We need a six-wheeled skid-steer robot chassis, remote-controlled, that fire services and water utilities can load with cameras, pumps or measuring gear. They buy by tender and test every figure at delivery, so let's only promise what we can show. Plan on 2,400 a year. It carries 80 kg on a flat top with room for a 700 x 300 mm equipment base, and it needs places to fix gear down. It should do at least 2.5 km/h on the level and climb 30 degrees fully loaded. If power fails up there, it has to stay put. It also has to turn round in a 1.6 m corridor and clear 80 mm stones.

The tenders call for 48 V, 3 kW of installed drive power and IP55, because it gets hosed down. Expect up to 35 °C outside and two hours of level driving on a charge. Keep it within 1,350 x 950 x 450 mm and 170 kg empty, so that it fits the vans and their ramps. There must be a stop on the machine and one on the transmitter, in line with ISO 13850. A lost radio link must stop it too, and nothing may restart by itself. A dead machine has to be recoverable with a winch. Wear parts must stay available as standard items for ten years.

We're an ordinary machine builder with welding, machining, sheet-metal work and coating. Our regular suppliers cover castings, forgings, mouldings, extrusions, pressings, gears, rubber, springs, tube work, printed parts and electronics.

## Design

**1. What the slope and the turn ask of each side**

My budget is 130 kg empty, but the pieces add up to about 150 kg, so I calculate with 150. With payload that is 230 kg, or 2,256 N.

- Climb: 2,256 x (sin 30° + 0.05 cos 30°) = 1,226 N. On 165 mm tyres that is 101 N m a side.
- Turn on the spot, with a grip of 0.7: the four end wheels scrub with 0.7 x 2,256 x 4/6 = 1,053 N at 405 mm. Over a track of 724 mm this takes 97 N m a side.
- Worst wheel: half the loaded machine, 1,128 N, with a side force of 790 N at the tread.

**2. A narrow tub between the wheels**

A full-width box above the 330 mm tyres would need about 190 mm more for the drives. That makes 520 mm, and 450 is allowed. So a sealed tub, 400 mm wide, hangs between the wheels with its belly at 95 mm. The deck spreads over the tyres to 732 mm.

The axles are rigid. Sprung arms would need moving seals in the tub walls and chains that follow them. The price is that wheels lift on broken ground.

**3. One motor a side, and chains to three wheels**

With six separate drives, one wheel may have to pass its side's whole 101 N m, which is above the 75 N m rating of a size 050 worm reducer. Six such reducers would also weigh 21 kg against 7. Two drives with chains bring the torque to whichever wheel grips.

An in-line drive across the tub doesn't fit end to end with its twin: motor and brake alone are 175 + 36 = 211 mm long, and half the tub is 197 mm inside. The worm reducer turns the motor lengthwise.

The ratio is 40 x 22/14 = 62.9. At 3,000 rpm the wheels turn at 47.7 rpm, or 2.97 km/h. Because part of the ratio lies in the chain, the climb takes about 66 N m at the reducer. It is rated for 75 N m up to 1,400 rpm input and 59 at full speed, so steep climbs run at part speed; up to 1.4 km/h the full rating holds. The motor could give 4.8 x 40 x 0.7 = 134 N m, so the controller limits its current.

A 4 N m spring-applied brake sits on each motor. The slope asks for about 59/40 = 1.5 N m there, even without friction in the worm.

**4. Chain sizes and slack**

The 14-tooth drive sprocket has a pitch radius of 35.7 mm. The 10B chain therefore pulls 75/0.0357 = 2.1 kN, and 3.8 kN at the peak, against 22.2 kN to break. Two 08B loops run from the middle axle to the end axles.

An idler on a threaded rod presses on each long chain. Its 48 mm of downward travel takes up 23 mm of chain, 2.1%. At the end of that travel the chain leaves the idler at 21° on each side. With all the peak torque on one wheel it pulls 4.7 kN, against 17.8 kN to break, and pushes the rod up with 2 x 4.7 x sin 21° = 3.4 kN. The hangers that hold these rods are slices of 80 x 50 mm tube with a 6 mm wall. Their floor bends with 3.4 kN x 44 mm / 8 = 18.7 N m, which over the 114 mm³ beside the hole is 164 MPa. A 2.5 mm wall would see about 1,000 MPa, far past yield. The front hangers also pull on the 2.66 mm tub wall with 3.4 kN x 41 mm = 139 N m. My sum leaves that sheet out, so its bending has to be worked out before release, and the hangers have to be tested in the tub with the rods pushed upward, as the chain does. A jack screw moves the drive unit to tension the short chain. Acetal strips carry the rear loops' slack runs over the floor bars.

**5. Overhung wheels on a thin wall**

Each axle is 25 mm 42CrMo4 in a double-row 3205 and a 6205. The worst wheel bends it with 1,128 x 0.061 + 790 x 0.165 = 199 N m at the outer bearing. Over 1,534 mm³ that is 130 MPa. The chain end of the middle axle is worse. With the rear wheel taking all the torque, 2.1 kN x 0.087 + 2.6 kN x 0.033 = 269 N m at the inner bearing, or 175 MPa, and 1.8 times that at the short peak. That calls for the alloy steel. These sums leave out notches: the corners where the hub and the outer bearing seat are drawn sharp and need radii, and fatigue there, at the keyways and at the bearing seats is still to be calculated.

At the wall the moment is 313 N m, too much to leave to 2.66 mm sheet alone. A 7.94 mm doubler takes the housing, and two ribs beside it carry the load to floor and deck; I still have to work out their stress. The doublers are faced, bored and tapped after welding, so welding distortion doesn't tilt the axles.

**6. A deck that opens, carries and stays tight**

The main cover closes an 802 x 344 mm opening, through which drives and battery pass. It is 3.04 mm aluminium. With 785 N spread over the opening, a strip between the two screw rows, 366 mm apart, sees 31 MPa and sags about 4 mm.

Four shoulder plates give 32 M5 fixing points. They lie outside the tub walls, so taking out their screws doesn't open the sealed space. Cover screws run into closed rivet nuts, whose 2 mm heads set the squeeze of the 3 mm foam gaskets.

A 300 mm equipment base can't reach the fixing points beside the cover. So two cross rails of 40 x 15 mm aluminium bar, 607 mm apart, bridge the cover and take the base's bolts in eight M8 threads each. The cover stands 3 mm above the shoulder plates and its screw heads 11 mm, so the rails sit on 12 mm spacers. If one rail carries all 785 N in the middle of its 462 mm span, it bends with 91 N m, or 76 MPa, and sags 2 mm. Bolts may reach at most 5 mm below a rail, or they could touch the cover.

**7. Heat in a closed hull**

A fan moves air from the reducers and motors to the hull's skin. I estimate 13 W/K. Level driving loses about 150 W, a rise of 12 K; climbing loses 500 W, a rise of 38 K. Thermistors reduce the current from 70 °C at a reducer, so long climbs are not continuous. Below the climb's 66 N m a loaded machine could roll back. So when heat has taken a tenth off the 75 N m, which leaves 67.5, the controller sets the brakes and cuts the current. The brakes stay set until the drive has cooled and a new start command comes.

**8. Stopping, and staying stopped**

Either stop button, the transmitter's stop or a lost link clears a latch on the interlock board. Contactor, brakes and controller enable then drop. Only a new start command sets the latch again. Each skirt has a button, because one can be reached from its own side only. Both stand 12 mm inside the tyres, and the board puts their contacts in series.

**9. Supply and cables**

The 48 V, 30 Ah pack holds 1,440 Wh. It stands on two 25 mm tubes, clear of a dented belly. Battery cable is 16 mm² and goes straight from the pack to the units in the nose. Motor phases are 6 mm² and run in ducts on the chain guards. No cable crosses a moving joint.

**Making it at 2,400 a year**

- Large sheets, the thick axle doublers, and plates needed once or twice per machine: laser-cut, and bent where needed. New hole patterns need no tool.
- Thin pieces needed four or more times, such as wall ribs, skirt brackets, shoulder plates and wheel rings: stamped.
- Bars and tubes in the hull, and the cross rails: sawn, and drilled in jigs where they have holes.
- Bearing housings, 14,400 a year: die-cast A380 with draft, then turned. Both bearing seats and the spigot are cut in one set-up.
- Hubs, 14,400: forged C45, turned and broached. Rim halves, 28,800: drawn S355.
- Axles and output shafts: turned, with milled keyways. Spacers and collars: parted from drawn tube.
- Gaskets: cut on steel-rule dies.
- Bought: motors, reducers, brakes, chains, sprockets, bearings, seals, tyres, battery, controller and switchgear.

**Assembly and service**

1. Weld the tub with its ribs, bars and brackets, then the deck and skirts. Machine the axle seats and powder-coat.
2. Set the rivet nuts; fit vents, glands, antennas, stop buttons and wear strips.
3. Bolt on the six axle units. Fit sprockets, tensioners and long chains from inside.
4. Lower in both drives, then close and tension the short chains.
5. Fit fan, guards, controller, electrical tray and rear panel.
6. Strap in the battery, mount the wheels, close the covers and screw on the cross rails.

Chain tension is set from under the main cover, so equipment on top and the cross rails have to come off first. A wheel comes off with four bolts.

**Check against the brief**

- Size: met, 1,211 x 835 x 418 mm over cap, tyres and the cross rails' screw heads. The tender states 1,215 x 840 x 420, and a height of 400 without the rails. A rounded 1,200 x 800 x 400 would understate all three.
- Mass: about 150 kg against 170, but over my 130 kg budget; to be weighed.
- Payload of 80 kg: met for a spread load, with 31 MPa in the cover against a yield of at least 130. A load on one spot dishes the cover more and needs a spreader. On the cross rails the deck's shoulders carry the load instead; to be tested.
- Equipment base: met, 812 x 354 mm clear between the washers. Fixing points: met, 16 M8 in the two cross rails, twelve of them under a 300 mm base, and 32 M5 beside the cover, of which the rails take eight.
- Speed: met, 2.97 km/h.
- Climb: torque met, at part speed and for a limited time; grip, heat and the hangers to be tested. On a 35 °C day the hull heads for 35 + 38 = 73 °C, past the 70 °C limit, so the buyer must be asked how long the climbs are.
- Holding without power: brake torque met; tyre grip and the hangers to be tested.
- Corridor: width met, the corners sweep about 1.39 m. Torque isn't shown: with the middle wheels unloaded the turn takes 97 x 6/4 = 146 N m a side, or 93 at the reducer, above its 75. The peak covers that for 3 s; if a timed test on rough concrete takes longer, the reducer must grow.
- Ground clearance: met, 95 mm.
- 48 V and 3 kW: met as installed power. The reducers pass only 59 N m x 7.85 rad/s = 463 W a side continuously at full speed.
- IP55 and 35 °C: to be tested.
- Two hours: the pack allows 720 W on average, and level driving needs about 240 W; to be tested at 35 °C, where the stop on overheating must not cut in.
- Stop functions and ISO 13850: to be tested. The stop chain, radio included, must reach at least performance level c, which needs its own calculation; the transmitter isn't in the model yet and must be chosen with a stop button. A button can be reached from either side; the two are in series, each with its own gland.
- Winching: two eyes under the nose. Dragged up 30 degrees with locked wheels, each sees 1.2 kN, or 33 MPa in the hole; to be tested. It won't roll until both short chains are opened. With those open no brake holds it, so on a slope it must be dragged locked.
- Standard wear parts: chains, sprockets, bearings, seals and tyres are bought as standard items; the two acetal strips and the gaskets are our own. Whether parts cut from standard sheet to a published drawing will do is a question to the buyer. Ten years of supply is still to be agreed with the suppliers.
- Volume of 2,400: the processes suit it; line capacity to be tested.

design.py (build123d, millimetres) builds the pieces and their assembly, and ends with product, the parts list, where each made piece names the folder of its shop programs. Its other words: bodies: what moves as one, the first standing still; joins: how the copies of a body hold; joints: a tree, each at 0 in the pose drawn; couples: gears, screws, belts and cables; rolls: how it runs on the floor; cables: drawn only; order: each copy with the way it comes from, and how far; show: about six seconds of the product at work; along: threaded on before the wire is fixed; carries: the load of its use; yearly: how many are made in a year; spec: the ratings, loads, sizes and flows of such a product; drives: what moves each axis; tools: tool points with their payload. Part 1 of 4:

FILE: design.py
"""Six-wheeled skid-steer robot chassis: a welded hull, and on each side one motor, a worm reducer and chains to three wheels."""

import math
from collections import namedtuple

from build123d import *

# x runs forward, y to the left, z up. A side is -1 (right) or 1 (left); an "out" is a distance from the middle plane.

# Stock sheet and inside bend radii
THIN, SKIN, SHEET, WALL, PLATE, SLAB, HEAVY = 1.21, 1.52, 1.9, 2.66, 3.04, 6.35, 7.94
BEND, THIN_BEND, CORNER_GAP = 2, 1.5, 0.3  # the gap between two flanges of one sheet is welded shut
M3_CLEAR, M4_CLEAR, M5_CLEAR, M6_CLEAR, M8_CLEAR, M10_CLEAR = 3.2, 4.5, 5.5, 6.6, 9, 11
SIDES = (-1, 1)

# Axles
WHEELBASE, AXLE_Z = 405, 165
AXLES_X = (-WHEELBASE, 0, WHEELBASE)
WHEELS = [(x, side) for side in SIDES for x in AXLES_X]

# Upper hull, over its outer faces
REAR_X, FRONT_X, HULL_OUT, DECK_Z = -590, 606, 366, 384
NOSE_X, NOSE_ANGLE = 303, 10
BEVEL, REAR_FACET, FRONT_FACET_X, FRONT_FACET_Y = 21, 44, 16, 71
SKIRT_Z, REAR_EDGE_Z, FACET_TOE, ARCH_R = 228, 247, 12, 174
SKIRT_SCREW_Z, SKIRT_SCREW_PITCH = 244, 52
BRACKETS_X = (-WHEELBASE / 2, WHEELBASE / 2)
SKIRT_SCREWS_X = [x + way * SKIRT_SCREW_PITCH / 2 for x in BRACKETS_X for way in SIDES]
BRACKET_W, BRACKET_TOP_Z, BRACKET_LEG = 74, 268, 36

# Tub
TUB_OUT, KNEE_X, KNEE_Z, TUB_REAR_Z = 200, 546, 155, 256
BELLY_X, BELLY_Z, TUB_FRONT_Z = 458, 95, 245
TUB_IN, FLOOR_Z = TUB_OUT - WALL, BELLY_Z + SHEET
TUB_LINE = [(REAR_X + SKIN, TUB_REAR_Z), (-KNEE_X, KNEE_Z), (-BELLY_X, BELLY_Z), (BELLY_X, BELLY_Z), (KNEE_X, KNEE_Z), (FRONT_X - SKIN, TUB_FRONT_Z)]
TUBE, TUBE_WALL, TUBE_R, TUBE_VENT, CROSS_X = 25, 1.5, 3, 5, 291
DOUBLER, DOUBLER_R, DOUBLER_EDGE, WALL_HOLE = 94, 15, 0.5, 64
DOUBLER_SEAT, SEAT_PLAY = 7.5, 0.5  # the seat for the housing's flange is faced, bored and tapped after welding
WALL_RIB_H, WALL_RIB_END, RIB_FOOT_L, RIB_FOOT_W = 28, 20, 108, 24  # a rib on each side of a doubler, from a foot in the floor's plane up to the deck
WALL_RIB_X, WALL_RIB_Z = (DOUBLER + PLATE) / 2, BELLY_Z + PLATE
TOW_Z, TOW_R, TOW_HOLE, TOW_RISE = 175, 14, 14, 10  # the tub sides run out under the nose as two eyes for shackles
PORT_X, PORT_Z, VENT_Z, PORT_HOLE = 248, 310, 340, 12.4  # high behind each skirt: its stop button's gland, and a vent above that

# Covers
COVER_X, COVER_L, COVER_W, COVER_R, COVER_PITCH, COVER_SCREW_OUT = -139, 850, 392, 10, 206, 183
HATCH_S, HATCH_L, HATCH_PITCH = 145, 286, 130  # HATCH_S: its middle, down the nose from the crease
LEDGE, OPENING_R = 24, 12
COVER_HOLES = [(i * COVER_PITCH, j * COVER_SCREW_OUT) for i in (-2, -1, 0, 1, 2) for j in (-1, 0, 1) if j or abs(i) == 2]
HATCH_HOLES = [(i * HATCH_PITCH, j * COVER_SCREW_OUT) for i in (-1, 0, 1) for j in (-1, 0, 1) if i or j]
PAD_L, PAD_W, PAD_PITCH_X, PAD_PITCH_Y, PAD_OUT, PADS_X = 180, 100, 81, 40, 271, (-444, 163)
PAD_HOLES = [(i * PAD_PITCH_X, j * PAD_PITCH_Y) for i in (-1, 0, 1) for j in (-1, 0, 1) if i or j]
PADS = [(x, side * PAD_OUT) for side in SIDES for x in PADS_X]
CROSS_RAIL_L, CROSS_RAIL_W, CROSS_RAIL_T, CROSS_RAIL_UP, CROSS_RAIL_PITCH, RAIL_SPACER_D = 650, 40, 15, 12, 50, 16  # flat bar for equipment; spacers lift it over the cover's screw heads
CROSS_RAILS_X, CROSS_RAIL_OUTS = [x + PAD_PITCH_X for x in PADS_X], [PAD_OUT + way * PAD_PITCH_Y for way in SIDES]
GASKET, GASKET_INSET, GASKET_HOLE = 3, 1, 14  # soft closed-cell EPDM foam, squeezed to the height of the rivet nuts' heads
RIVET_NUT_HOLE, RIVET_NUT_HEAD = 9, 2  # the head with the seal under it

# Rear panel; its x runs to the right, seen from behind
PANEL_Z, PANEL_L, PANEL_H, PANEL_R, PANEL_PITCH_X, PANEL_PITCH_Y = 317, 340, 122, 8, 312, 98
PANEL_HOLES = [(i * PANEL_PITCH_X / 2, j * PANEL_PITCH_Y / 2) for i in SIDES for j in SIDES]
BUTTON_AT, LED_AT, SOCKET_AT, METER_L, METER_H = -86, -63, 86, 60, 32
BUTTON_HOLE, LED_HOLE, SOCKET_HOLE, METER_LIP = 22.3, 3.2, 24.3, 1.5
PANEL_SEAL, SEATED = 1, 0.8  # the flat rubber seal that comes with each fitting, free and squeezed
PANEL_RIB_L, PANEL_RIB_H, PANEL_RIB_Y = 282, 18, 29  # two ribs behind it keep the gasket squeezed between the screws
SLOT_OUT, SLOT_W, SLOT_H = 183, 14, 54
ANTENNA_DEEP, ANTENNA_LIP = 12, 5  # the radio looks out through both slots, and through a third in the front face
RECESS_OUT, RECESS_Z, RECESS_D, RECESS_WALL, RECESS_DEEP = 120, 283, 70, 2, 32  # in the front face: the isolator's key lies flush on the left, the antenna's slot on the right
STOP_X, STOP_Z = WHEELBASE / 2, 310  # a stop button stands free on each skirt, out of the robot's path and 12 inside the tyres
STOP_COVER_D, STOP_COVER_WALL, STOP_NOSE_D, STOP_NOSE_L, STOP_LEAD_D = 50, 2, 14, 12, 5
ISOLATOR_STUD_X, ISOLATOR_DEEP = 14, 46

# Axle unit, along the axle from the face of the housing's flange, outward
PAPER = 0.5
HOUSING_OUT = TUB_OUT + DOUBLER_SEAT + PAPER
BEARING_BORE, BEARING_D, DOUBLE_ROW_W, BEARING_W, BEARINGS_AT = 25, 52, 20.6, 15, (-5, 85)  # 3205 A-2RS by the chains, 6205-2RS by the wheel
SEAL_BORE, SEAL_D, SEAL_W, SEAL_AT, WEB_D = 32, 52, 7, 109.5, 47  # bearing and seal stop on the two faces of one web
SPIGOT_D, SPIGOT_L, SPIGOT_PLAY, HOUSING_L = 62, 12, 0.1, 110
FLANGE, FLANGE_T, FLANGE_R, FLANGE_PITCH = 88, 7, 12, 64
FLANGE_HOLES = [(i * FLANGE_PITCH / 2, j * FLANGE_PITCH / 2) for i in SIDES for j in SIDES]
BARREL_D, BARREL_DRAFT, GRIP_D, GRIP_AT = 64, 1, 59, 70
RIB_T, RIB_R, RIB_L, RIB_FILLET = 4, 42, 70, 1
CLIP_D, CLIP_W, CLIP_T, END_FLOAT = 55, 2.15, 2, 0.1  # DIN 472, 52 x 2
SHOULDER_AT, SPACER_AT = BEARINGS_AT[1] + BEARING_W, BEARINGS_AT[0] + DOUBLE_ROW_W
CLIP_AT = BEARINGS_AT[0] - END_FLOAT - CLIP_W
JOURNAL_D, SEAT_D, HOUSING_BORE = 25.01, 24.98, 52.01  # k6 under the bearings, g6 under hubs and sprockets, H7 round the bearings, so that their outer rings slide
WAIST_D, RELIEF_D, RELIEF_RAMP = 24.8, 52.3, 2  # axle and bore are relieved between the seats
LEAD, SMALL_LEAD = 0.8, 0.5  # the small one at the seal, and where the hub bears on the axle's collar
SLEEVE_D, SLEEVE_BORE, SLEEVE_EDGE, COLLAR_L = 31.75, 25.4, 0.3, 19
SPACER_L = BEARINGS_AT[1] - SPACER_AT
HUB_AT, HUB_L, HUB_D, HUB_FLANGE_D, HUB_FLANGE_AT, HUB_FLANGE_T, HUB_FILLET, PILOT_D = 114, 44, 42, 96, 28, 10, 3, 41.8
SPROCKET_AT, SPROCKET_L = BEARINGS_AT[0] - COLLAR_L, 31  # the first sprocket's outer face
END_GAP, END_TAP, END_DRILL, WASHER_D = 1, 23, 27, 36  # the axle ends short of the stack, so that its end bolts clamp
KEY_W, KEY_H, KEY_EDGE, KEY_DEEP, KEYWAY_TOP = 8, 7, 0.3, 4, 15.8  # DIN 6885 for a shaft of 25
KEY_FLOOR = BEARING_BORE / 2 - KEY_DEEP
SHORT_KEY, HUB_KEY, LONG_KEY = 25, 36, 56
HUB_KEY_AT = HUB_AT + HUB_L / 2 - END_GAP

# Wheel
TYRE_R, TYRE_W, KERB_R, LUGS, LUG_OVER, LUG_POINT, GROOVE_DEEP, GROOVE_W = 165, 110, 134, 15, 6, 35, 11, 10
RIM_R, RIM_DEEP, RIM_SEAT_R, RIM_WELL_R, RIM_STEP_AT, RIM_STEP, RIM_BEND = 99, 52, 86, 77, 34, 6, 4
RIM_BOLTS, RIM_BOLT_R = 5, 61
TYRE_GRIP, TYRE_PINCH = 2, 1.5  # the rim's seats stretch the tyre's bore, and each flange squeezes its bead
WHEEL_BOLTS, WHEEL_BOLT_R, RIM_HOLE = 4, 36, 42.2
RIM_LINE = [(RIM_HOLE / 2, 0), (RIM_WELL_R, 0), (RIM_WELL_R + 1, RIM_STEP_AT), (RIM_SEAT_R, RIM_STEP_AT + RIM_STEP), (RIM_SEAT_R, RIM_DEEP), (RIM_R, RIM_DEEP)]
WHEEL_AT = HUB_AT + HUB_FLANGE_AT + HUB_FLANGE_T + SHEET

# Chains, ISO 606
Chain = namedtuple("Chain", "pitch roller link_h waist inner_w inner_over outer_t pin_d pin_l tooth_w")
WHEEL_CHAIN = Chain(12.7, 8.51, 11.81, 9.4, 7.75, 11.3, 1.55, 4.45, 17, 7.2)  # 08B-1
DRIVE_CHAIN = Chain(15.875, 10.16, 14.73, 11.7, 9.65, 13.28, 1.7, 5.08, 19.6, 9.1)  # 10B-1: it pulls 2.1 kN rated and 3.8 at the peak, and breaks at 22.2
AXLE_TEETH, DRIVE_TEETH, IDLER_TEETH, WHEEL_LINKS, DRIVE_LINKS, SPROCKET_HUB = 22, 14, 14, 86, 40, 45
REAR_CHAIN_OUT = HOUSING_OUT + SPROCKET_AT - WHEEL_CHAIN.tooth_w / 2
FRONT_CHAIN_OUT = REAR_CHAIN_OUT - SPROCKET_L + WHEEL_CHAIN.tooth_w
DRIVE_CHAIN_OUT = HOUSING_OUT + SPROCKET_AT - 2 * SPROCKET_L + DRIVE_CHAIN.tooth_w / 2
STRIP_X, STRIP_L, STRIP_OUT, STRIP_W, STRIP_T, STRIP_SCREW_OUT = -200, 280, 174, 36, 5, 163  # it carries the rear chain's slack run over the bearers

# Tensioners: an idler sprocket in a clevis, on a threaded rod, presses down the middle of each top run
IDLER_X, IDLER_Z = WHEELBASE / 2, 214.5  # with a new chain; 12 up allows for axles 1 too far apart, 48 down takes up 23 of chain, 2.1%
IDLER_HUB_D, IDLER_HUB_W, IDLER_RING_D, IDLER_PLAY = 36, 9, 17, 0.1
CLEVIS_W, CLEVIS_SLOT, CLEVIS_DEEP, CLEVIS_TOE, CLEVIS_NECK, CLEVIS_H, CLEVIS_BOSS = 20, 10, 40, 12, 50, 60, 18  # DIN 71752, G 10 x 40
IDLER_PIN_D, IDLER_HEAD_D, IDLER_HEAD_T, IDLER_GROOVE_D, IDLER_GROOVE, IDLER_CLIP_T, IDLER_END = 10, 14, 2.5, 9.6, 1.1, 1, 2  # DIN 471, 10 x 1
ROD_L, ROD_IN, LOCK_NUT_H = 100, 12, 5
HANGER_H, HANGER_W, HANGER_WALL, HANGER_R = 80, 50, 6, 12  # a slice of tube in the corner of wall and deck; at peak torque a worn chain pushes its rod up with 3.4 kN
REAR_HANGER, FRONT_HANGER = (23, 10, REAR_CHAIN_OUT), (40, 20, FRONT_CHAIN_OUT)  # mean depth, mitre, place of the rod
HANGER_Z = DECK_Z - SKIN - HANGER_H
IDLERS = [(way * IDLER_X, side) for side in SIDES for way in SIDES]

# Drive unit, about the reducer's output
WORM_RATIO, WORM_CENTRES, REDUCER_FOOT, REDUCER_TOP, REDUCER_L, REDUCER_W, HOLLOW_L, INPUT_X = 40, 50, 60, 84, 120, 87, 92, -80  # size 050
FOOT_T, FOOT_HOLES = 7, [(i * 40, j * 35) for i in SIDES for j in SIDES]
MOTOR_W, MOTOR_L, MOTOR_FLANGE_T, MOTOR_SPIGOT_D, MOTOR_SHAFT_D, MOTOR_SHAFT_L, INPUT_FLANGE_T = 110, 175, 11, 95, 19, 40, 15
MOTOR_HOLES = [(i * 46, j * 46) for i in SIDES for j in SIDES]
MOTOR_PLUG_AT, MOTOR_PLUG_UP, HALL_PLUG_Y = 120, 68, 24
DRIVE_X, DRIVE_PLATE_L, DRIVE_PLATE_OUTS, DRIVE_EAR_X, DRIVE_TRAVEL = -173, 188, (16, 116, 154), (-54, -16), 10  # only the ear for the rear bolt reaches under the drive chain
SENSOR_X, SENSOR_DEEP, SENSOR_H = 20, 10, 12  # thermistor in the top of the case
BAR_W, BAR_T, BEARER_PITCH, BOLT_OUTS = 40, 10, 152, (30, 102, 140)  # flat bar, from wall to wall
DRIVE_BOLTS = [(-BEARER_PITCH / 2, BOLT_OUTS[2]), (BEARER_PITCH / 2, BOLT_OUTS[1]), (BEARER_PITCH / 2, BOLT_OUTS[0])]
BEARER_TOP_Z = FLOOR_Z + BAR_T
DRIVE_Z = BEARER_TOP_Z + HEAVY + REDUCER_FOOT
JACK_OUT, JACK_L, JACK_FACE, JACK_NOTCH_W, JACK_UP, LUG_H = 66, 40, 82, 46, 16, 28  # the jack screw tensions the drive chain and bears its pull; its shank passes clear over the front bearer
LUG_X = DRIVE_X + (BEARER_PITCH + BAR_W) / 2
SHAFT_COLLAR_D, SHAFT_COLLAR_L, SHAFT_GROOVE_D, GROOVE, SHAFT_CLIP_T, SHAFT_END = 32, 10, 23.9, 1.3, 1.2, 3  # DIN 471, 25 x 1.2
REDUCER_OUT = DRIVE_CHAIN_OUT - DRIVE_CHAIN.tooth_w / 2 - SHAFT_COLLAR_L - HOLLOW_L / 2
DRIVE_SPROCKET_AT = HOLLOW_L / 2 + SHAFT_COLLAR_L
DRIVE_KEY_AT = DRIVE_SPROCKET_AT + 10  # the key's round end lies in the collar; an end bolt clamps the sprocket against that
SHAFT_GROOVE_AT = -HOLLOW_L / 2 - END_FLOAT - GROOVE
SHAFT_ENDS = (SHAFT_GROOVE_AT - SHAFT_END, DRIVE_SPROCKET_AT + SPROCKET_L - END_GAP)

# Fan: it draws air off the battery and blows it over reducers and motors to the hull's skin
FAN_X, FAN_Z, STAND_W, STAND_LEG, STAND_H = -58, 215, 108, 16, 168
FAN_S, FAN_T, FAN_PITCH, FAN_HOLE, FAN_FLANGE, FAN_BORE, FAN_HUB, FAN_STRUT, FAN_BLADES = 92, 25, 82.5, 4.3, 4, 88, 36, 3, 7
FAN_HOLES = [(i * FAN_PITCH / 2, j * FAN_PITCH / 2) for i in SIDES for j in SIDES]

# Chain guards and cable ducts
GUARD_L, GUARD_Z, GUARD_W, GUARD_LEG, GUARD_LIP, GUARD_SCREW_UP, GUARD_PITCH = 330, 250, 70, 28, 14, 16, 135  # between the two tensioners
GUARD_SCREWS_X = [i * GUARD_PITCH for i in (-1, 0, 1)]
DUCT_L, DUCT_OUT, DUCT_W, DUCT_H, DUCT_WALL = 300, 148, 40, 30, 1.5

# Battery
BATTERY_X, BATTERY_L, BATTERY_W, BATTERY_H, BATTERY_PLAY, TRAY_H = 120, 260, 180, 170, 1, 25
TRAY_BASE_W, TRAY_SIDE_L = 176, 120  # its sides are short, so that the middle sprockets come off their axles
RUBBER, FOAM, FOAM_SQUEEZED = 3, 10, 7  # the pack stands on solid rubber; firm foam under the strap presses on it with about 420 N
RAIL_OUT, RAIL_L = 62, 250  # two tubes stiffen the belly and hold the tray clear of a dent
BATTERY_TRAY_Z = FLOOR_Z + TUBE
BATTERY_Z = BATTERY_TRAY_Z + THIN + RUBBER
POLE_X, POLE_Y, POLE_H, BATTERY_PORT_X, BATTERY_PORTS_Y, PORT_H = 105, 50, 14, -100, (50, 0, -50), 8
STRAP_W, STRAP_T, STRAP_BEND, STRAP_OUT, STRAP_STUD_OUT, STRAP_END_OUT, STUD_HOLE = 30, 4, 5, 95, 114, 126, 8
STRAP_H = BATTERY_Z + BATTERY_H + FOAM_SQUEEZED - FLOOR_Z

# Electrics
CONTROLLER_X, CONTROLLER_L, CONTROLLER_W, CONTROLLER_BASE_W, CONTROLLER_BASE_T, CONTROLLER_H = 377, 130, 190, 236, 4, 50
CONTROLLER_HOLES = [(i * 35, j * 108) for i in SIDES for j in SIDES]
TERMINAL_X, TERMINAL_H, PHASE_Y, HALL_Y, SENSOR_Y, SUPPLY_Y = -45, 12, 52, 76, 89, 24
SHELF_Z, SHELF_IN, SHELF_LEG = 238, 140, 20
TRAY_X, TRAY_L, TRAY_W = 434, 178, 328
TRAY_HOLES = [(i * 65, j * 152) for i in SIDES for j in SIDES]
TRAY_Z, EAR_T, EAR_W = SHELF_Z + PLATE, 3, 12
UNITS = {  # on the tray: x, y, turn, pitch of its two screws
    "Fuse holder": (-34, 118, 0, 92), "Contactor": (-34, 55, 0, 70), "Converter": (52, -20, 90, 78), "Receiver": (52, -105, 0, 58)}
FUSE_STUDS, CONTACTOR_STUDS, CONVERTER_PLUGS, RECEIVER_PLUGS = (30, 34), (14, 68), (18, 36), (12, 20)  # half their spacing, height
COAX_PITCH = 9  # three antenna sockets, side by side on the receiver
BOARD_X, BOARD_Y, BOARD_L, BOARD_W, BOARD_T, BOARD_R, STANDOFF_L = -32, -60, 90, 120, 1.6, 3, 8
BOARD_HOLES = [(i * 40, j * 55) for i in SIDES for j in SIDES]
BOARD_Z = SHELF_Z + STANDOFF_L
Series = namedtuple("Series", "name pitch ends row_w socket_h plug_h grams")
MICRO_FIT, XA = Series("Micro-Fit 3.0", 3, 6.6, 4.4, 10, 17.5, 0.35), Series("JST XA", 2.5, 5, 6.4, 7.6, 11.5, 0.2)
SOCKETS = {  # series, rows, pins a row; all latch, and no two jobs share a size
    "Supply socket": (MICRO_FIT, 1, 2), "Brake socket": (MICRO_FIT, 1, 3), "Contactor socket": (MICRO_FIT, 1, 4), "Stop socket": (MICRO_FIT, 2, 2), "Receiver socket": (MICRO_FIT, 2, 3),
    "Controller socket": (MICRO_FIT, 2, 4), "Fan socket": (XA, 1, 2), "Indicator socket": (XA, 1, 3)}
BOARD_PLUGS = {"supply": ("Supply socket", 36, 18), "right brake": ("Brake socket", -36, -30), "left brake": ("Brake socket", -36, 11), "contactor": ("Contactor socket", 36, 38),
               "right stop": ("Stop socket", 36, -8), "left stop": ("Stop socket", 36, 5), "receiver": ("Receiver socket", 36, -30), "controller": ("Controller socket", -36, -9), "fan": ("Fan socket", -36, 42),
               "indicator": ("Indicator socket", -36, 28)}

# Standard fasteners; by thread size
THREAD = {3: 0.5, 4: 0.7, 5: 0.8, 6: 1, 8: 1.25, 10: 1.5}
CAP_HEAD = {3: (5.5, 2.5), 4: (7, 3), 5: (8.5, 4), 6: (10, 5), 8: (13, 6)}  # ISO 4762: head, key
FLANGE_HEAD = {8: (13, 18, 8), 10: (15, 22.3, 9.2)}  # DIN 6921: across flats, flange, height
FLANGE_NUT = {6: (10, 14.2, 6), 8: (13, 17.9, 8), 10: (15, 21.8, 10)}  # DIN 6923
CLINCH = {4: (5.4, 7.9, 2), 5: (6.4, 8.7, 2), 6: (8.7, 11, 4)}  # hole, body, height
STANDOFF_HOLE, WASHER_T, NYLON_T = 4.2, 1.6, 1

UP, DOWN = (Align.CENTER, Align.CENTER, Align.MIN), (Align.CENTER, Align.CENTER, Align.MAX)


# Sketches that several pieces use

def outline(points, plane=Plane.XY):
    """A closed outline; a third number rounds that corner."""
    with BuildSketch(plane) as sketch:
        Polygon(*[p[:2] for p in points], align=None)
        for p in points:
            if len(p) > 2 and p[2]:
                fillet(sketch.vertices().sort_by_distance((*p[:2], 0))[0], p[2])
    return sketch.sketch


def section(points):
    """Half the section of a round piece, as radius and height."""
    return outline(points, Plane.XZ)


def bent(line, thickness, radius):
    """The outline of a bent sheet that has one face on the line and its thickness to the left."""
    points = [Vector(p) for p in line]
    ways = [(b - a).normalized() for a, b in zip(points, points[1:])]
    near, far = [], []
    for p, a, b in zip(points, ways[:1] + ways, ways + ways[-1:]):
        turn = a.cross(b).Z
        q = p + Vector(-(a + b).Y, (a + b).X) * thickness / (1 + a.dot(b))
        radii = (0, 0) if abs(turn) < 1e-9 else (radius + thickness, radius) if turn > 0 else (radius, radius + thickness)
        near.append((p.X, p.Y, radii[0]))
        far.append((q.X, q.Y, radii[1]))
    return near + far[::-1]


def circles(points, diameter, plane=Plane.XY):
    with BuildSketch(plane) as sketch:
        with Locations(*points):
            Circle(diameter / 2)
    return sketch.sketch


def ring_of(count, radius, start=0):
    return [(radius * math.cos(a := math.radians(start + k * 360 / count)), radius * math.sin(a)) for k in range(count)]


def keyway(at, length):
    """A closed keyway on the +x side of a shaft, drawn on its floor."""
    with BuildSketch(Plane((KEY_FLOOR, 0, at), x_dir=(0, 0, 1), z_dir=(1, 0, 0))) as sketch:
        SlotOverall(length, KEY_W)
    return sketch.sketch


def keyed_bore(diameter, width, top, plane=Plane.XY):
    with BuildSketch(plane) as sketch:
        Circle(diameter / 2)
        Rectangle(top, width, align=(Align.MIN, Align.CENTER))
    return sketch.sketch


def tapped(size, tap, drill, at, way):
    """Half the section of a blind tapped hole in a shaft's end, with its countersink and drill point."""
    core, mouth = (size - THREAD[size]) / 2, 0.6
    rows = [(0, 0), (size / 2 + mouth, 0), (size / 2, mouth), (size / 2, tap), (core, tap), (core, drill), (0, drill + core * math.tan(math.radians(20)))]
    return section([(r, at + way * z) for r, z in rows])


# Upper hull: flats between the planes of its inner faces, and bends between the flats

SLOPE = math.radians(NOSE_ANGLE)
DECK_FACE = Plane((0, 0, DECK_Z), x_dir=(1, 0, 0), z_dir=(0, 0, 1))
NOSE_FACE = Plane((NOSE_X, 0, DECK_Z), x_dir=(math.cos(SLOPE), 0, -math.sin(SLOPE)), z_dir=(math.sin(SLOPE), 0, math.cos(SLOPE)))
REAR_FACE = Plane((REAR_X, 0, PANEL_Z), x_dir=(0, -1, 0), z_dir=(-1, 0, 0))
FRONT_FACE = Plane((FRONT_X, 0, RECESS_Z), x_dir=(0, 1, 0), z_dir=(1, 0, 0))
DECK, NOSE, REAR, FRONT = (face.offset(-SKIN) for face in (DECK_FACE, NOSE_FACE, REAR_FACE, FRONT_FACE))


def flank(side):
    """The inner faces of one side: skirt, bevel, rear facet, front facet."""
    faces = [((0, HULL_OUT, 0), (0, 1, 0)), ((0, HULL_OUT - BEVEL, DECK_Z), (0, 1, 1)), ((REAR_X, HULL_OUT - REAR_FACET, 0), (-1, 1, 0)),
             ((FRONT_X, HULL_OUT - FRONT_FACET_Y, 0), (FRONT_FACET_Y, FRONT_FACET_X, 0))]
    return [Plane((x, side * y, z), z_dir=(i, side * j, k)).offset(-SKIN) for (x, y, z), (i, j, k) in faces]


def meet(a, b, c):
    """The point that three planes share."""
    normals = [p.z_dir for p in (a, b, c)]
    parts = [normals[k - 2].cross(normals[k - 1]) * p.origin.dot(p.z_dir) for k, p in enumerate((a, b, c))]
    return sum(parts, Vector()) / normals[0].dot(normals[1].cross(normals[2]))


def flat(face, *bounds):
    """The part of a face that the other planes bound, in turn."""
    return Face(Wire.make_polygon([meet(face, a, b) for a, b in zip(bounds, bounds[1:] + bounds[:1])]))


def bend_lines(a, b):
    """The planes at which the bend between two faces leaves each of them."""
    along = a.z_dir.cross(b.z_dir).normalized()
    centre = meet(a.offset(-BEND), b.offset(-BEND), Plane((0, 0, 0), z_dir=along))
    return [Plane(centre, z_dir=along.cross(face.z_dir)) for face in (a, b)]


def fold(a, b, start, end):
    """Section, axis and angle of the bend from face a to face b, between the places of two points."""
    along = a.z_dir.cross(b.z_dir).normalized()
    p, q = (meet(a, bend_lines(a, b)[0], Plane(point, z_dir=along)) for point in (start, end))
    return Face(Wire.make_polygon([p, q, q + a.z_dir * SKIN, p + a.z_dir * SKIN])), Axis(p - a.z_dir * BEND, along), a.z_dir.get_angle(b.z_dir)


def level(z):
    return Plane.XY.offset(z)


def make_deck():
    """Rear face, deck, nose and front face, in one sheet."""
    (skirt_r, bevel_r, rear_r, front_r), (skirt_l, bevel_l, rear_l, front_l) = flank(-1), flank(1)
    (rear_top, deck_start), (deck_end, nose_start), (nose_end, front_top) = bend_lines(REAR, DECK), bend_lines(DECK, NOSE), bend_lines(NOSE, FRONT)
    with BuildPart() as deck:
        extrude(flat(DECK, deck_start, rear_r.offset(SKIN), bevel_r, deck_end, bevel_l, rear_l.offset(SKIN)), SKIN, DECK.z_dir)
        revolve(*fold(DECK, REAR, meet(REAR, rear_top, rear_r), meet(REAR, rear_top, rear_l)))
        extrude(flat(REAR, rear_top, rear_r, level(REAR_EDGE_Z), rear_l), SKIN, REAR.z_dir)
        revolve(*fold(DECK, NOSE, meet(DECK, deck_end, bevel_r), meet(DECK, deck_end, bevel_l)))
        extrude(flat(NOSE, nose_start, bevel_r, skirt_r.offset(SKIN), front_r.offset(SKIN), nose_end, front_l.offset(SKIN), skirt_l.offset(SKIN), bevel_l), SKIN, NOSE.z_dir)
        revolve(*fold(NOSE, FRONT, meet(FRONT, front_top, front_r), meet(FRONT, front_top, front_l)))
        extrude(flat(FRONT, front_top, front_r, level(SKIRT_Z), front_l), SKIN, FRONT.z_dir)
        with BuildSketch(DECK_FACE):
            with Locations((COVER_X, 0)):
                RectangleRounded(COVER_L - 2 * LEDGE, COVER_W - 2 * LEDGE, OPENING_R)
                with Locations(*COVER_HOLES):
                    Circle(RIVET_NUT_HOLE / 2)
            with Locations(*PADS):
                with Locations(*PAD_HOLES):
                    Circle(CLINCH[5][0] / 2)
        extrude(amount=-SKIN, mode=Mode.SUBTRACT)
        with BuildSketch(NOSE_FACE):
            with Locations((HATCH_S, 0)):
                RectangleRounded(HATCH_L - 2 * LEDGE, COVER_W - 2 * LEDGE, OPENING_R)
                with Locations(*HATCH_HOLES):
                    Circle(RIVET_NUT_HOLE / 2)
        extrude(amount=-SKIN, mode=Mode.SUBTRACT)
        with BuildSketch(REAR_FACE):
            RectangleRounded(PANEL_L - 2 * LEDGE, PANEL_H - 2 * LEDGE, OPENING_R)
            with Locations(*PANEL_HOLES):
                Circle(RIVET_NUT_HOLE / 2)
            with GridLocations(2 * SLOT_OUT, 0, 2, 1):
                RectangleRounded(SLOT_W, SLOT_H, 1.5)
        extrude(amount=-SKIN, mode=Mode.SUBTRACT)
        with BuildSketch(FRONT_FACE):
            with Locations((RECESS_OUT, 0)):
                Circle(RECESS_D / 2 - RECESS_WALL)
            with Locations((-RECESS_OUT, 0)):
                RectangleRounded(SLOT_W, SLOT_H, 1.5)
        extrude(amount=-SKIN, mode=Mode.SUBTRACT)
    return deck.part


def make_right_skirt():
    """The skirt with its arches, shoulder bevel and both corner facets."""
    skirt, bevel, rear, front = flank(-1)
    (skirt_top, bevel_foot), (skirt_start, rear_start), (skirt_end, front_start) = bend_lines(skirt, bevel), bend_lines(skirt, rear), bend_lines(skirt, front)
    corner = meet(skirt, skirt_top, skirt_start)
    heel = meet(rear, rear_start, level(AXLE_Z + math.sqrt(ARCH_R**2 - (corner.X + WHEELBASE) ** 2)))  # where the rear arch runs onto the facet
    toe = meet(rear, REAR.offset(-FACET_TOE), level(REAR_EDGE_Z))
    facet_top = NOSE.offset(-SKIN * math.tan(SLOPE))
    with BuildPart() as part:
        extrude(flat(skirt, skirt_start, skirt_top, NOSE, skirt_end, level(SKIRT_Z)), SKIN, skirt.z_dir)
        with BuildSketch(Plane.XZ.offset(HULL_OUT)):
            with Locations(*[(x, AXLE_Z) for x in AXLES_X]):
                Circle(ARCH_R)
            with Locations((STOP_X, STOP_Z)):
                Circle(BUTTON_HOLE / 2)
            with Locations(*[(x, SKIRT_SCREW_Z) for x in SKIRT_SCREWS_X]):
                Circle(M6_CLEAR / 2)
        extrude(amount=-SKIN, mode=Mode.SUBTRACT)
        revolve(*fold(skirt, bevel, corner, meet(bevel, bevel_foot, NOSE)))
        extrude(flat(bevel, bevel_foot, rear, DECK, NOSE), SKIN, bevel.z_dir)
        revolve(*fold(skirt, rear, heel, corner))
        extrude(flat(rear, rear_start, bevel.offset(-CORNER_GAP), DECK, REAR, level(REAR_EDGE_Z), Plane(toe, z_dir=(heel - toe).cross(rear.z_dir))), SKIN, rear.z_dir)
        revolve(*fold(skirt, front, (0, 0, SKIRT_Z), meet(front, front_start, facet_top)))
        extrude(flat(front, front_start, facet_top, FRONT, level(SKIRT_Z)), SKIN, front.z_dir)
    return part.part


def make_left_skirt():
    with BuildPart() as part:
        add(make_right_skirt())
        mirror(about=Plane.XZ, mode=Mode.REPLACE)
    return part.part


# Tub

def make_tub_floor():
    with BuildPart() as floor:
        extrude(outline(bent(TUB_LINE, SHEET, BEND), Plane.XZ), TUB_IN, both=True)
    return floor.part


def make_tub_side():
    """Drawn flat: x as in the robot, y its height."""
    crease, brow = meet(DECK, NOSE, Plane.XZ), meet(NOSE, FRONT, Plane.XZ)
    edge = [TUB_LINE[0], *[(*p, BEND + SHEET) for p in TUB_LINE[1:-1]], (brow.X, TOW_Z, TOW_R), (brow.X, brow.Z, 2 * BEND), (crease.X, crease.Z, 20 * BEND), (TUB_LINE[0][0], crease.Z, 2 * BEND)]
    with BuildPart() as wall:
        extrude(outline(edge), WALL, (0, 0, 1))
        with BuildSketch():
            with Locations(*[(x, AXLE_Z) for x in AXLES_X]):
                Circle(WALL_HOLE / 2)
                with Locations(*FLANGE_HOLES):
                    Circle(M8_CLEAR / 2)
            with Locations((brow.X - TOW_R, TOW_Z + TOW_RISE)):
                Circle(TOW_HOLE / 2)
            with Locations(*[(x, GUARD_Z + GUARD_SCREW_UP) for x in GUARD_SCREWS_X]):
                Circle(M5_CLEAR / 2)
            with Locations((PORT_X, PORT_Z), (PORT_X, VENT_Z)):
                Circle(PORT_HOLE / 2)
        extrude(amount=WALL, mode=Mode.SUBTRACT)
    return wall.part


def make_axle_doubler():
    with BuildPart() as doubler:
        with BuildSketch():
            RectangleRounded(DOUBLER, DOUBLER, DOUBLER_R)
        extrude(amount=HEAVY)
        with BuildSketch(Plane.XY.offset(DOUBLER_SEAT)):
            RectangleRounded(FLANGE + 2 * SEAT_PLAY, FLANGE + 2 * SEAT_PLAY, FLANGE_R + SEAT_PLAY)
        extrude(amount=HEAVY, mode=Mode.SUBTRACT)
        extrude(circles([(0, 0)], SPIGOT_D), HEAVY, mode=Mode.SUBTRACT)
        chamfer(doubler.edges(Select.LAST).filter_by(GeomType.CIRCLE).sort_by(Axis.Z)[-1], DOUBLER_EDGE)
        extrude(circles(FLANGE_HOLES, 8), HEAVY, mode=Mode.SUBTRACT)  # M8
    return doubler.part


def wall_rib(top_z):
    """Drawn flat: x up the tub wall, y out from it; deepest beside the doubler."""
    low, high, length = *(AXLE_Z + way * DOUBLER / 2 - WALL_RIB_Z for way in SIDES), top_z - WALL_RIB_Z
    with BuildPart() as rib:
        extrude(outline([(0, 0, 1.5), (length, 0, 1.5), (length, WALL_RIB_END, 1.5), (high, WALL_RIB_H, 20), (low, WALL_RIB_H, 20), (0, WALL_RIB_END, 1.5)]), PLATE, (0, 0, 1))
    return rib.part


def under_nose(x):
    """Where a rib at x meets the sloping nose."""
    return meet(NOSE, Plane.YZ.offset(x + PLATE / 2), Plane.XZ).Z


def make_wall_rib():
    return wall_rib(DECK_Z - SKIN)


def make_nose_rib():
    return wall_rib(under_nose(WHEELBASE - WALL_RIB_X))


def make_front_rib():
    return wall_rib(under_nose(WHEELBASE + WALL_RIB_X))


def make_rib_foot():
    """From the tub wall at y = 0 outward; it spreads the ribs' load along the floor's seam."""
    x = RIB_FOOT_L / 2
    with BuildPart() as foot:
        extrude(outline([(-x, 0, 1.5), (x, 0, 1.5), (x, RIB_FOOT_W, 3), (-x, RIB_FOOT_W, 3)]), PLATE, (0, 0, 1))
    return foot.part


STRIP_SCREWS = [(DRIVE_X + way * BEARER_PITCH / 2, side * STRIP_SCREW_OUT) for side in SIDES for way in SIDES]
BEARER_HOLES = [(0, side * out) for side in SIDES for out in BOLT_OUTS]


def make_floor_bearer():
    """The floor closes its tapped holes from below."""
    with BuildPart() as bearer:
        Box(BAR_W, 2 * TUB_IN, BAR_T, align=UP)
        extrude(circles(BEARER_HOLES, 8), BAR_T, mode=Mode.SUBTRACT)  # M8
        extrude(circles([(0, side * STRIP_SCREW_OUT) for side in SIDES], 5), BAR_T, mode=Mode.SUBTRACT)  # M5
    return bearer.part


def make_jack_lug():
    """It stands on the floor, against the front bearer at x = 0; the seam on the bearer's top leaves a gap for the screw."""
    with BuildPart() as lug:
        Box(BAR_T, BAR_W, LUG_H, align=(Align.MIN, Align.CENTER, Align.MIN))
        extrude(circles([(0, JACK_UP)], 8, Plane.YZ), BAR_T, mode=Mode.SUBTRACT)  # M8
    return lug.part


def box_tube(width, height, wall, radius, half):
    """Along y, about the origin."""
    with BuildPart() as tube:
        with BuildSketch(Plane.XZ):
            RectangleRounded(width, height, radius)
            RectangleRounded(width - 2 * wall, height - 2 * wall, radius - wall, mode=Mode.SUBTRACT)
        extrude(amount=half, both=True)
    return tube.part


def make_cross_member():
    with BuildPart() as member:
        add(box_tube(TUBE, TUBE, TUBE_WALL, TUBE_R, TUB_IN))
        Cylinder(TUBE_VENT / 2, TUBE, align=DOWN, mode=Mode.SUBTRACT)  # vent for welding and coating
    return member.part


def make_battery_rail():
    return box_tube(TUBE, TUBE, TUBE_WALL, TUBE_R, RAIL_L / 2)


def hanger(depth, mitre, out):
    """From the tub wall at y = 0 inward, deepest at its bottom, where the tensioner's rod passes."""
    lean = HANGER_H * math.tan(math.radians(mitre))
    with BuildPart() as part:
        add(box_tube(HANGER_W, HANGER_H, HANGER_WALL, HANGER_R, 2 * depth))
        extrude(outline([(0, -HANGER_H), (0, HANGER_H), (lean - depth, HANGER_H), (-lean - depth, -HANGER_H)], Plane.YZ), HANGER_W, both=True, mode=Mode.INTERSECT)
        extrude(circles([(0, out - TUB_IN)], M10_CLEAR), -HANGER_H, mode=Mode.SUBTRACT)
    return part.part


def make_rear_hanger():
    return hanger(*REAR_HANGER)


def make_front_hanger():
    return hanger(*FRONT_HANGER)


def make_fan_stand():
    """A channel that stands on the floor at z = 0; the fan lies behind its web, at x = 0."""
    y = STAND_W / 2
    with BuildPart() as stand:
        extrude(outline(bent([(STAND_LEG, y), (0, y), (0, -y), (STAND_LEG, -y)], THIN, THIN_BEND)), STAND_H, (0, 0, 1))
        with BuildSketch(Plane.YZ):
            with Locations((0, FAN_Z - FLOOR_Z)):
                Circle(FAN_BORE / 2)
                with Locations(*FAN_HOLES):
                    Circle(M4_CLEAR / 2)
        extrude(amount=THIN, mode=Mode.SUBTRACT)
    return stand.part


def make_skirt_bracket():
    """From the tub wall at y = 0 out to the skirt; its top at z = 0."""
    reach = HULL_OUT - SKIN - TUB_OUT
    with BuildPart() as bracket:
        extrude(outline(bent([(reach, -BRACKET_LEG), (reach, 0), (0, 0), (0, -BRACKET_LEG)], SKIN, BEND), Plane.YZ), BRACKET_W / 2, both=True)
        holes = [(way * SKIRT_SCREW_PITCH / 2, SKIRT_SCREW_Z - BRACKET_TOP_Z) for way in SIDES]
        extrude(circles(holes, CLINCH[6][0], Plane.XZ.offset(-reach)), SKIN, mode=Mode.SUBTRACT)
    return bracket.part


def make_tray_shelf():
    """From the tub wall at y = 0 inward; its top at z = 0."""
    with BuildPart() as shelf:
        extrude(outline(bent([(0, -SHELF_LEG), (0, 0), (SHELF_IN - TUB_IN, 0)], SKIN, BEND), Plane.YZ), TRAY_L / 2, both=True)
        extrude(circles([(x, y - TUB_IN) for x, y in TRAY_HOLES if y > 0], CLINCH[5][0]), -SKIN, mode=Mode.SUBTRACT)
    return shelf.part


def make_recess_wall():
    with BuildPart() as wall:
        with BuildSketch():
            Circle(RECESS_D / 2)
            Circle(RECESS_D / 2 - RECESS_WALL, mode=Mode.SUBTRACT)
        extrude(amount=RECESS_DEEP)
    return wall.part


def make_recess_back():
    with BuildPart() as back:
        with BuildSketch():
            Circle(RECESS_D / 2)
            Circle(BUTTON_HOLE / 2, mode=Mode.SUBTRACT)
        extrude(amount=SHEET)
    return back.part


# Covers and their gaskets

def lid(length, width, radius, holes, hole, thickness):
    with BuildPart() as part:
        with BuildSketch():
            RectangleRounded(length, width, radius)
            with Locations(*holes):
                Circle(hole / 2, mode=Mode.SUBTRACT)
        extrude(amount=thickness)
    return part.part


def gasket(length, width, radius, holes):
    with BuildPart() as part:
        add(lid(length - 2 * GASKET_INSET, width - 2 * GASKET_INSET, radius - GASKET_INSET, holes, GASKET_HOLE, GASKET))
        with BuildSketch():
            RectangleRounded(length - 2 * LEDGE, width - 2 * LEDGE, OPENING_R)
        extrude(amount=GASKET, mode=Mode.SUBTRACT)
    return part.part


def make_main_cover():
    return lid(COVER_L, COVER_W, COVER_R, COVER_HOLES, M6_CLEAR, PLATE)


def make_hatch():
    return lid(HATCH_L, COVER_W, COVER_R, HATCH_HOLES, M6_CLEAR, PLATE)


def make_shoulder_plate():
    return lid(PAD_L, PAD_W, COVER_R, PAD_HOLES, M5_CLEAR, SHEET)


def make_cross_rail():
    """Along y, over the main cover; equipment is bolted into its tapped holes."""
    with BuildPart() as rail:
        Box(CROSS_RAIL_W, CROSS_RAIL_L, CROSS_RAIL_T, align=UP)
        extrude(circles([(0, (k - 3.5) * CROSS_RAIL_PITCH) for k in range(8)], 8), CROSS_RAIL_T, mode=Mode.SUBTRACT)  # M8
        extrude(circles([(0, side * out) for side in SIDES for out in CROSS_RAIL_OUTS], M5_CLEAR), CROSS_RAIL_T, mode=Mode.SUBTRACT)
    return rail.part


def make_rail_spacer():
    return bush(RAIL_SPACER_D, M5_CLEAR, CROSS_RAIL_UP, 0)


def make_rear_panel():
    with BuildPart() as panel:
        add(lid(PANEL_L, PANEL_H, PANEL_R, PANEL_HOLES, M6_CLEAR, SHEET))
        with BuildSketch():
            for x, hole in ((BUTTON_AT, BUTTON_HOLE), (LED_AT, LED_HOLE), (SOCKET_AT, SOCKET_HOLE)):
                with Locations((x, 0)):
                    Circle(hole / 2)
            Rectangle(METER_L - 2 * METER_LIP, METER_H - 2 * METER_LIP)
        extrude(amount=SHEET, mode=Mode.SUBTRACT)
    return panel.part


def make_panel_rib():
    """Drawn flat: it stands on the panel along y = 0."""
    x = PANEL_RIB_L / 2
    with BuildPart() as rib:
        extrude(outline([(-x, 0), (x, 0), (x, PANEL_RIB_H, 8), (-x, PANEL_RIB_H, 8)]), SHEET, (0, 0, 1))
    return rib.part


def make_cover_gasket():
    return gasket(COVER_L, COVER_W, COVER_R, COVER_HOLES)


def make_hatch_gasket():
    return gasket(HATCH_L, COVER_W, COVER_R, HATCH_HOLES)


def make_panel_gasket():
    return gasket(PANEL_L, PANEL_H, PANEL_R, PANEL_HOLES)


# Axle unit

def barrel_r(z):
    return BARREL_D / 2 - (z - FLANGE_T) * math.tan(math.radians(BARREL_DRAFT))


def housing_casting(face, end):
    """Flange, barrel and ribs as they leave the die, from the flange's face to the barrel's end."""
    with BuildPart() as casting:
        with BuildSketch(Plane.XY.offset(face)):
            RectangleRounded(FLANGE, FLANGE, FLANGE_R)
        extrude(amount=FLANGE_T - face, taper=2 * BARREL_DRAFT)
        revolve(section([(0, 0), (BARREL_D / 2 + 3, 0), (BARREL_D / 2 + 3, FLANGE_T), (BARREL_D / 2, FLANGE_T, 2), (barrel_r(end), end), (0, end)]), Axis.Z)
        with BuildPart(mode=Mode.PRIVATE) as rib:
            for z, reach, thick in ((FLANGE_T, RIB_R, RIB_T), (FLANGE_T + RIB_L, barrel_r(FLANGE_T + RIB_L) - 1, RIB_T - 1.6)):
                with BuildSketch(Plane.XY.offset(z)):
                    Rectangle(2 * reach, thick)
            loft()
        with PolarLocations(0, 2, angular_range=180):
            add(rib.part)
        fillet([e for e in casting.edges(Select.NEW) if min(abs(e.center().X), abs(e.center().Y)) > 0.5], RIB_FILLET)  # along the ribs' flanks
        with Locations(*[(*p, face) for p in FLANGE_HOLES]):
            Cone(M8_CLEAR / 2, M8_CLEAR / 2 + 0.4, FLANGE_T - face, align=UP, mode=Mode.SUBTRACT)
    return casting.part


def make_bearing_housing():
    spigot, bore, relief, web, seal = (SPIGOT_D - SPIGOT_PLAY) / 2, HOUSING_BORE / 2, RELIEF_D / 2, WEB_D / 2, SEAL_D / 2
    with BuildPart() as housing:
        add(housing_casting(0, HOUSING_L))
        revolve(section([(0, -SPIGOT_L), (spigot - LEAD, -SPIGOT_L), (spigot, LEAD - SPIGOT_L), (spigot, 0), (0, 0)]), Axis.Z)
        revolve(section([(GRIP_D / 2 + 3, GRIP_AT - 3), (GRIP_D / 2, GRIP_AT), (GRIP_D / 2, HOUSING_L - LEAD), (GRIP_D / 2 - LEAD, HOUSING_L), (GRIP_D / 2 + 3, HOUSING_L)]), Axis.Z, mode=Mode.SUBTRACT)
        revolve(section([(0, -SPIGOT_L), (bore + LEAD, -SPIGOT_L), (bore, LEAD - SPIGOT_L), (bore, CLIP_AT), (CLIP_D / 2, CLIP_AT), (CLIP_D / 2, CLIP_AT + CLIP_W), (bore, CLIP_AT + CLIP_W),
                         (bore, SPACER_AT), (relief, SPACER_AT + RELIEF_RAMP), (relief, BEARINGS_AT[1] - RELIEF_RAMP), (bore, BEARINGS_AT[1]), (bore, SHOULDER_AT), (web, SHOULDER_AT),
                         (web, SEAL_AT - SEAL_W), (seal, SEAL_AT - SEAL_W), (seal, HOUSING_L - SMALL_LEAD), (seal + SMALL_LEAD, HOUSING_L), (0, HOUSING_L)]), Axis.Z, mode=Mode.SUBTRACT)
    return housing.part


def make_housing_gasket():
    with BuildPart() as part:
        add(lid(FLANGE, FLANGE, FLANGE_R, FLANGE_HOLES, M8_CLEAR, PAPER))
        Hole(SPIGOT_D / 2 + 0.5)
    return part.part


def axle_ends(sprockets):
    return SPROCKET_AT - sprockets * SPROCKET_L + END_GAP, HUB_AT + HUB_L - END_GAP


def axle_key_at(sprockets):
    return SPROCKET_AT - sprockets * SPROCKET_L / 2 + END_GAP / 2


def axle(sprockets, key):
    (start, end), seat, journal, waist, collar, ramp = axle_ends(sprockets), SEAT_D / 2, JOURNAL_D / 2, WAIST_D / 2, SEAL_BORE / 2, BEARINGS_AT[0] - 1
    with BuildPart() as part:
        revolve(section([(0, start), (seat - LEAD, start), (seat, start + LEAD), (seat, ramp - 1), (journal, ramp), (journal, SPACER_AT + RELIEF_RAMP), (waist, SPACER_AT + 2 * RELIEF_RAMP),
                         (waist, BEARINGS_AT[1] - 2 * RELIEF_RAMP), (journal, BEARINGS_AT[1] - RELIEF_RAMP), (journal, SHOULDER_AT), (collar, SHOULDER_AT),
                         (collar, HUB_AT - 2 * LEAD), (collar - SMALL_LEAD, HUB_AT), (seat, HUB_AT), (seat, end - LEAD), (seat - LEAD, end), (0, end)]), Axis.Z)
        for at, way in ((start, 1), (end, -1)):
            revolve(tapped(10, END_TAP, END_DRILL, at, way), Axis.Z, mode=Mode.SUBTRACT)
        for at, length in ((axle_key_at(sprockets), key), (HUB_KEY_AT, HUB_KEY)):
            extrude(keyway(at, length), KEY_H, mode=Mode.SUBTRACT)
    return part.part


def make_end_axle():
    return axle(1, SHORT_KEY)


def make_middle_axle():
    return axle(2, LONG_KEY)


def bush(diameter, bore, length, edge):
    with BuildPart() as part:
        with BuildSketch():
            Circle(diameter / 2)
            Circle(bore / 2, mode=Mode.SUBTRACT)
        extrude(amount=length)
        if edge:
            chamfer(part.edges().filter_by(GeomType.CIRCLE), edge)
    return part.part


def make_bearing_spacer():
    return bush(SLEEVE_D, SLEEVE_BORE, SPACER_L, SLEEVE_EDGE)


def make_sprocket_collar():
    return bush(SLEEVE_D, SLEEVE_BORE, COLLAR_L, SLEEVE_EDGE)


def make_end_washer():
    return bush(WASHER_D, M10_CLEAR, SLAB, 0)


def make_wheel_hub():
    bore, boss, flange, pilot, face = BEARING_BORE / 2, HUB_D / 2, HUB_FLANGE_D / 2, PILOT_D / 2, HUB_FLANGE_AT + HUB_FLANGE_T
    with BuildPart() as hub:
        revolve(section([(bore + SMALL_LEAD, 0), (boss - LEAD, 0), (boss, LEAD), (boss, HUB_FLANGE_AT, HUB_FILLET), (flange - LEAD, HUB_FLANGE_AT), (flange, HUB_FLANGE_AT + LEAD), (flange, face - LEAD),
                         (flange - LEAD, face), (pilot, face), (pilot, HUB_L - LEAD), (pilot - LEAD, HUB_L), (bore + LEAD, HUB_L), (bore, HUB_L - LEAD), (bore, SMALL_LEAD)]), Axis.Z)
        extrude(keyed_bore(BEARING_BORE, KEY_W, KEYWAY_TOP), HUB_L, mode=Mode.SUBTRACT)
        extrude(circles(ring_of(WHEEL_BOLTS, WHEEL_BOLT_R, 45), 10), HUB_L, mode=Mode.SUBTRACT)  # M10
    return hub.part


# Wheel, from its middle plane

def make_rim_half():
    with BuildPart() as rim:
        revolve(section(bent(RIM_LINE, SHEET, RIM_BEND)), Axis.Z)
        extrude(circles(ring_of(WHEEL_BOLTS, WHEEL_BOLT_R, 45), M10_CLEAR), SHEET, mode=Mode.SUBTRACT)
        extrude(circles(ring_of(RIM_BOLTS, RIM_BOLT_R), M8_CLEAR), SHEET, mode=Mode.SUBTRACT)
    return rim.part


def make_wheel_ring():
    """Under the wheel bolts: it clamps the discs to the hub's flange all round."""
    with BuildPart() as ring:
        add(bush(HUB_FLANGE_D, RIM_HOLE, PLATE, 0))
        extrude(circles(ring_of(WHEEL_BOLTS, WHEEL_BOLT_R, 45), M10_CLEAR), PLATE, mode=Mode.SUBTRACT)
    return ring.part


def make_tyre():
    """Two rows of pointed lugs, half a pitch apart, with a zigzag groove between them."""
    wall, root, spread, rise = TYRE_W / 2, TYRE_R - GROOVE_DEEP, math.tan(math.pi / LUGS), TYRE_W * math.tan(math.radians(LUG_POINT))
    bead = RIM_DEEP + TYRE_PINCH
    carcass = [(RIM_SEAT_R - TYRE_GRIP, bead, RIM_BEND + 2), (RIM_R + 1, bead), (RIM_R + 3, wall - 0.5), (KERB_R - 4, wall - 0.5), (KERB_R - 3, wall + 0.5), (KERB_R, wall + 0.5), (KERB_R + 1, wall - 5),
               (root - 7, wall - 17), (root, wall - 36)]
    crown = [(KERB_R - 4, wall - 2), (KERB_R + 8, wall - 2), (KERB_R + 9, wall - 4), (TYRE_R - 10, wall - 11, 7), (TYRE_R, wall - 42, 70)]
    with BuildPart() as lug:
        extrude(outline([(r, way * (r * spread - GROOVE_W / 2)) for r, way in ((RIM_R, -1), (TYRE_R + 1, -1), (TYRE_R + 1, 1), (RIM_R, 1))]), TYRE_W, both=True)
        extrude(outline([(-2, -LUG_OVER), (2, -LUG_OVER), (2 + TYRE_W, rise - LUG_OVER), (-2 - TYRE_W, rise - LUG_OVER)], Plane.YZ), 2 * TYRE_R, both=True, mode=Mode.INTERSECT)
    with BuildPart() as tyre:
        with PolarLocations(0, LUGS):
            add(lug.part)
        with PolarLocations(0, LUGS, start_angle=180 / LUGS):
            add(lug.part, rotation=(180, 0, 0))
        for half, mode in ((crown, Mode.INTERSECT), (carcass, Mode.ADD)):
            revolve(section([*half, *[(r, -z, *more) for r, z, *more in half[::-1]]]), Axis.Z, mode=mode)
    return tyre.part


# Chain drive

def pitch_r(size, teeth):
    return size.pitch / 2 / math.sin(math.pi / teeth)

def chain_pins(size, wheels, links):
    """The pins of a chain that runs clockwise over wheels (x, y, radius; negative for an idler outside the loop).
    The first wheel has a tooth gap at its top. Gives the pins, and for each wheel the angle of a pin that lies on it."""
    runs = []
    for (x0, y0, r0), (x1, y1, r1) in zip(wheels, wheels[1:] + wheels[:1]):
        apart = math.hypot(x1 - x0, y1 - y0)
        runs.append((math.atan2(y1 - y0, x1 - x0) - math.asin((r0 - r1) / apart), math.sqrt(apart**2 - (r0 - r1) ** 2)))
    steps = [2 * math.asin(size.pitch / 2 / r) for *_, r in wheels]
    wraps = [((runs[k - 1][0] - runs[k][0]) * math.copysign(1, step)) % math.tau / abs(step) for k, step in enumerate(steps)]
    stride = sum(length for _, length in runs) / (links - sum(wraps))
    pins, gaps, s = [], [], (runs[-1][0] % math.tau / steps[0]) % 1
    for k, (x, y, r) in enumerate(wheels):
        angle, (way, length) = runs[k - 1][0] + math.pi / 2, runs[k]
        gaps.append(math.degrees(angle - s * steps[k]))
        while s < wraps[k]:
            pins.append(Vector(x + r * math.cos(angle - s * steps[k]), y + r * math.sin(angle - s * steps[k])))
            s += 1
        s -= wraps[k]
        while s < length / stride and len(pins) < links:
            pins.append(Vector(x - r * math.sin(way) + s * stride * math.cos(way), y + r * math.cos(way) + s * stride * math.sin(way)))
            s += 1
        s -= length / stride
    return pins, gaps


WHEEL_PINS, WHEEL_GAPS = chain_pins(WHEEL_CHAIN, [(0, 0, pitch_r(WHEEL_CHAIN, AXLE_TEETH)), (IDLER_X, IDLER_Z - AXLE_Z, -pitch_r(WHEEL_CHAIN, IDLER_TEETH)),
                                                  (WHEELBASE, 0, pitch_r(WHEEL_CHAIN, AXLE_TEETH))], WHEEL_LINKS)
DRIVE_PINS, DRIVE_GAPS = chain_pins(DRIVE_CHAIN, [(0, 0, pitch_r(DRIVE_CHAIN, AXLE_TEETH)), (-DRIVE_X, DRIVE_Z - AXLE_Z, pitch_r(DRIVE_CHAIN, DRIVE_TEETH))], DRIVE_LINKS)
IDLER_TURN = {-IDLER_X: 180 - WHEEL_GAPS[1], IDLER_X: WHEEL_GAPS[1]}
AXLE_TURN = {-WHEELBASE: 180 - WHEEL_GAPS[2], 0: 90, WHEELBASE: WHEEL_GAPS[2]}  # where each axle's keys point, up from +x
DRIVE_TURN = 180 - DRIVE_GAPS[1]


def chain(size, pins):
    with BuildSketch() as plate:
        SlotCenterToCenter(size.pitch, size.link_h)
        with GridLocations(0, size.waist + size.pitch, 1, 2):
            Circle(size.pitch / 2, mode=Mode.SUBTRACT)
    ends = [(-size.pitch / 2, 0), (size.pitch / 2, 0)]
    with BuildPart() as inner:
        extrude(plate.sketch, size.inner_over / 2, both=True)
        Box(3 * size.pitch, size.pitch, size.inner_w, mode=Mode.SUBTRACT)
        extrude(circles(ends, size.roller), size.inner_w / 2, both=True)
        extrude(circles(ends, size.pin_d + 0.4), size.pin_l, both=True, mode=Mode.SUBTRACT)
    with BuildPart() as outer:
        extrude(plate.sketch, size.inner_over / 2 + 0.05 + size.outer_t, both=True)
        Box(3 * size.pitch, size.pitch, size.inner_over + 0.1, mode=Mode.SUBTRACT)
        extrude(circles(ends, size.pin_d), size.pin_l / 2, both=True)
    places = [Location((p + q) / 2, (0, 0, math.degrees(math.atan2(q.Y - p.Y, q.X - p.X)))) for p, q in zip(pins, pins[1:] + pins[:1])]
    return Part(Compound([(inner, outer)[k % 2].part.solid().moved(place) for k, place in enumerate(places)]).wrapped)


def make_wheel_chain():
    return chain(WHEEL_CHAIN, WHEEL_PINS)


def make_drive_chain():
    return chain(DRIVE_CHAIN, DRIVE_PINS)


def toothed_wheel(size, teeth, rows):
    """A row of teeth from each height in rows; a tooth gap points along +x."""
    pitch, seat, side = pitch_r(size, teeth), 0.515 * size.roller, 0.13 * size.pitch
    tip, lean = pitch + 0.2 * size.pitch, math.radians(60 - 45 / teeth)
    foot = (pitch - seat * math.cos(lean), seat * math.sin(lean))
    top = (foot[0] + 0.6 * size.pitch * math.sin(lean), foot[1] + 0.6 * size.pitch * math.cos(lean))
    with BuildSketch() as gap:
        with BuildLine():
            ThreePointArc(foot, (pitch - seat, 0), (foot[0], -foot[1]))
            Polyline((foot[0], -foot[1]), (top[0], -top[1]), top, foot)
        make_face()
    with BuildPart() as part:
        for z in rows:
            revolve(section([(0, z), (pitch - 4, z), (tip, z + side), (tip, z + size.tooth_w - side), (pitch - 4, z + size.tooth_w), (0, z + size.tooth_w)]), Axis.Z)
        with BuildSketch():
            with PolarLocations(0, teeth):
                add(gap.sketch)
        extrude(amount=SPROCKET_L, both=True, mode=Mode.SUBTRACT)
    return part.part


def sprocket(size, teeth, rows):
    """Its hub stands on z = 0; the keyway points along +x."""
    bore = BEARING_BORE / 2
    with BuildPart() as part:
        add(toothed_wheel(size, teeth, rows))
        Cylinder(SPROCKET_HUB / 2, SPROCKET_L, align=UP)
        extrude(keyed_bore(BEARING_BORE, KEY_W, KEYWAY_TOP), SPROCKET_L, mode=Mode.SUBTRACT)
        revolve(section([(0, 0), (bore + SMALL_LEAD, 0), (bore, SMALL_LEAD), (bore, SPROCKET_L - SMALL_LEAD), (bore + SMALL_LEAD, SPROCKET_L), (0, SPROCKET_L)]), Axis.Z, mode=Mode.SUBTRACT)
    return part.part


def make_axle_sprocket():
    return sprocket(WHEEL_CHAIN, AXLE_TEETH, [0])


def make_double_sprocket():
    return sprocket(WHEEL_CHAIN, AXLE_TEETH, [0, SPROCKET_L - WHEEL_CHAIN.tooth_w])
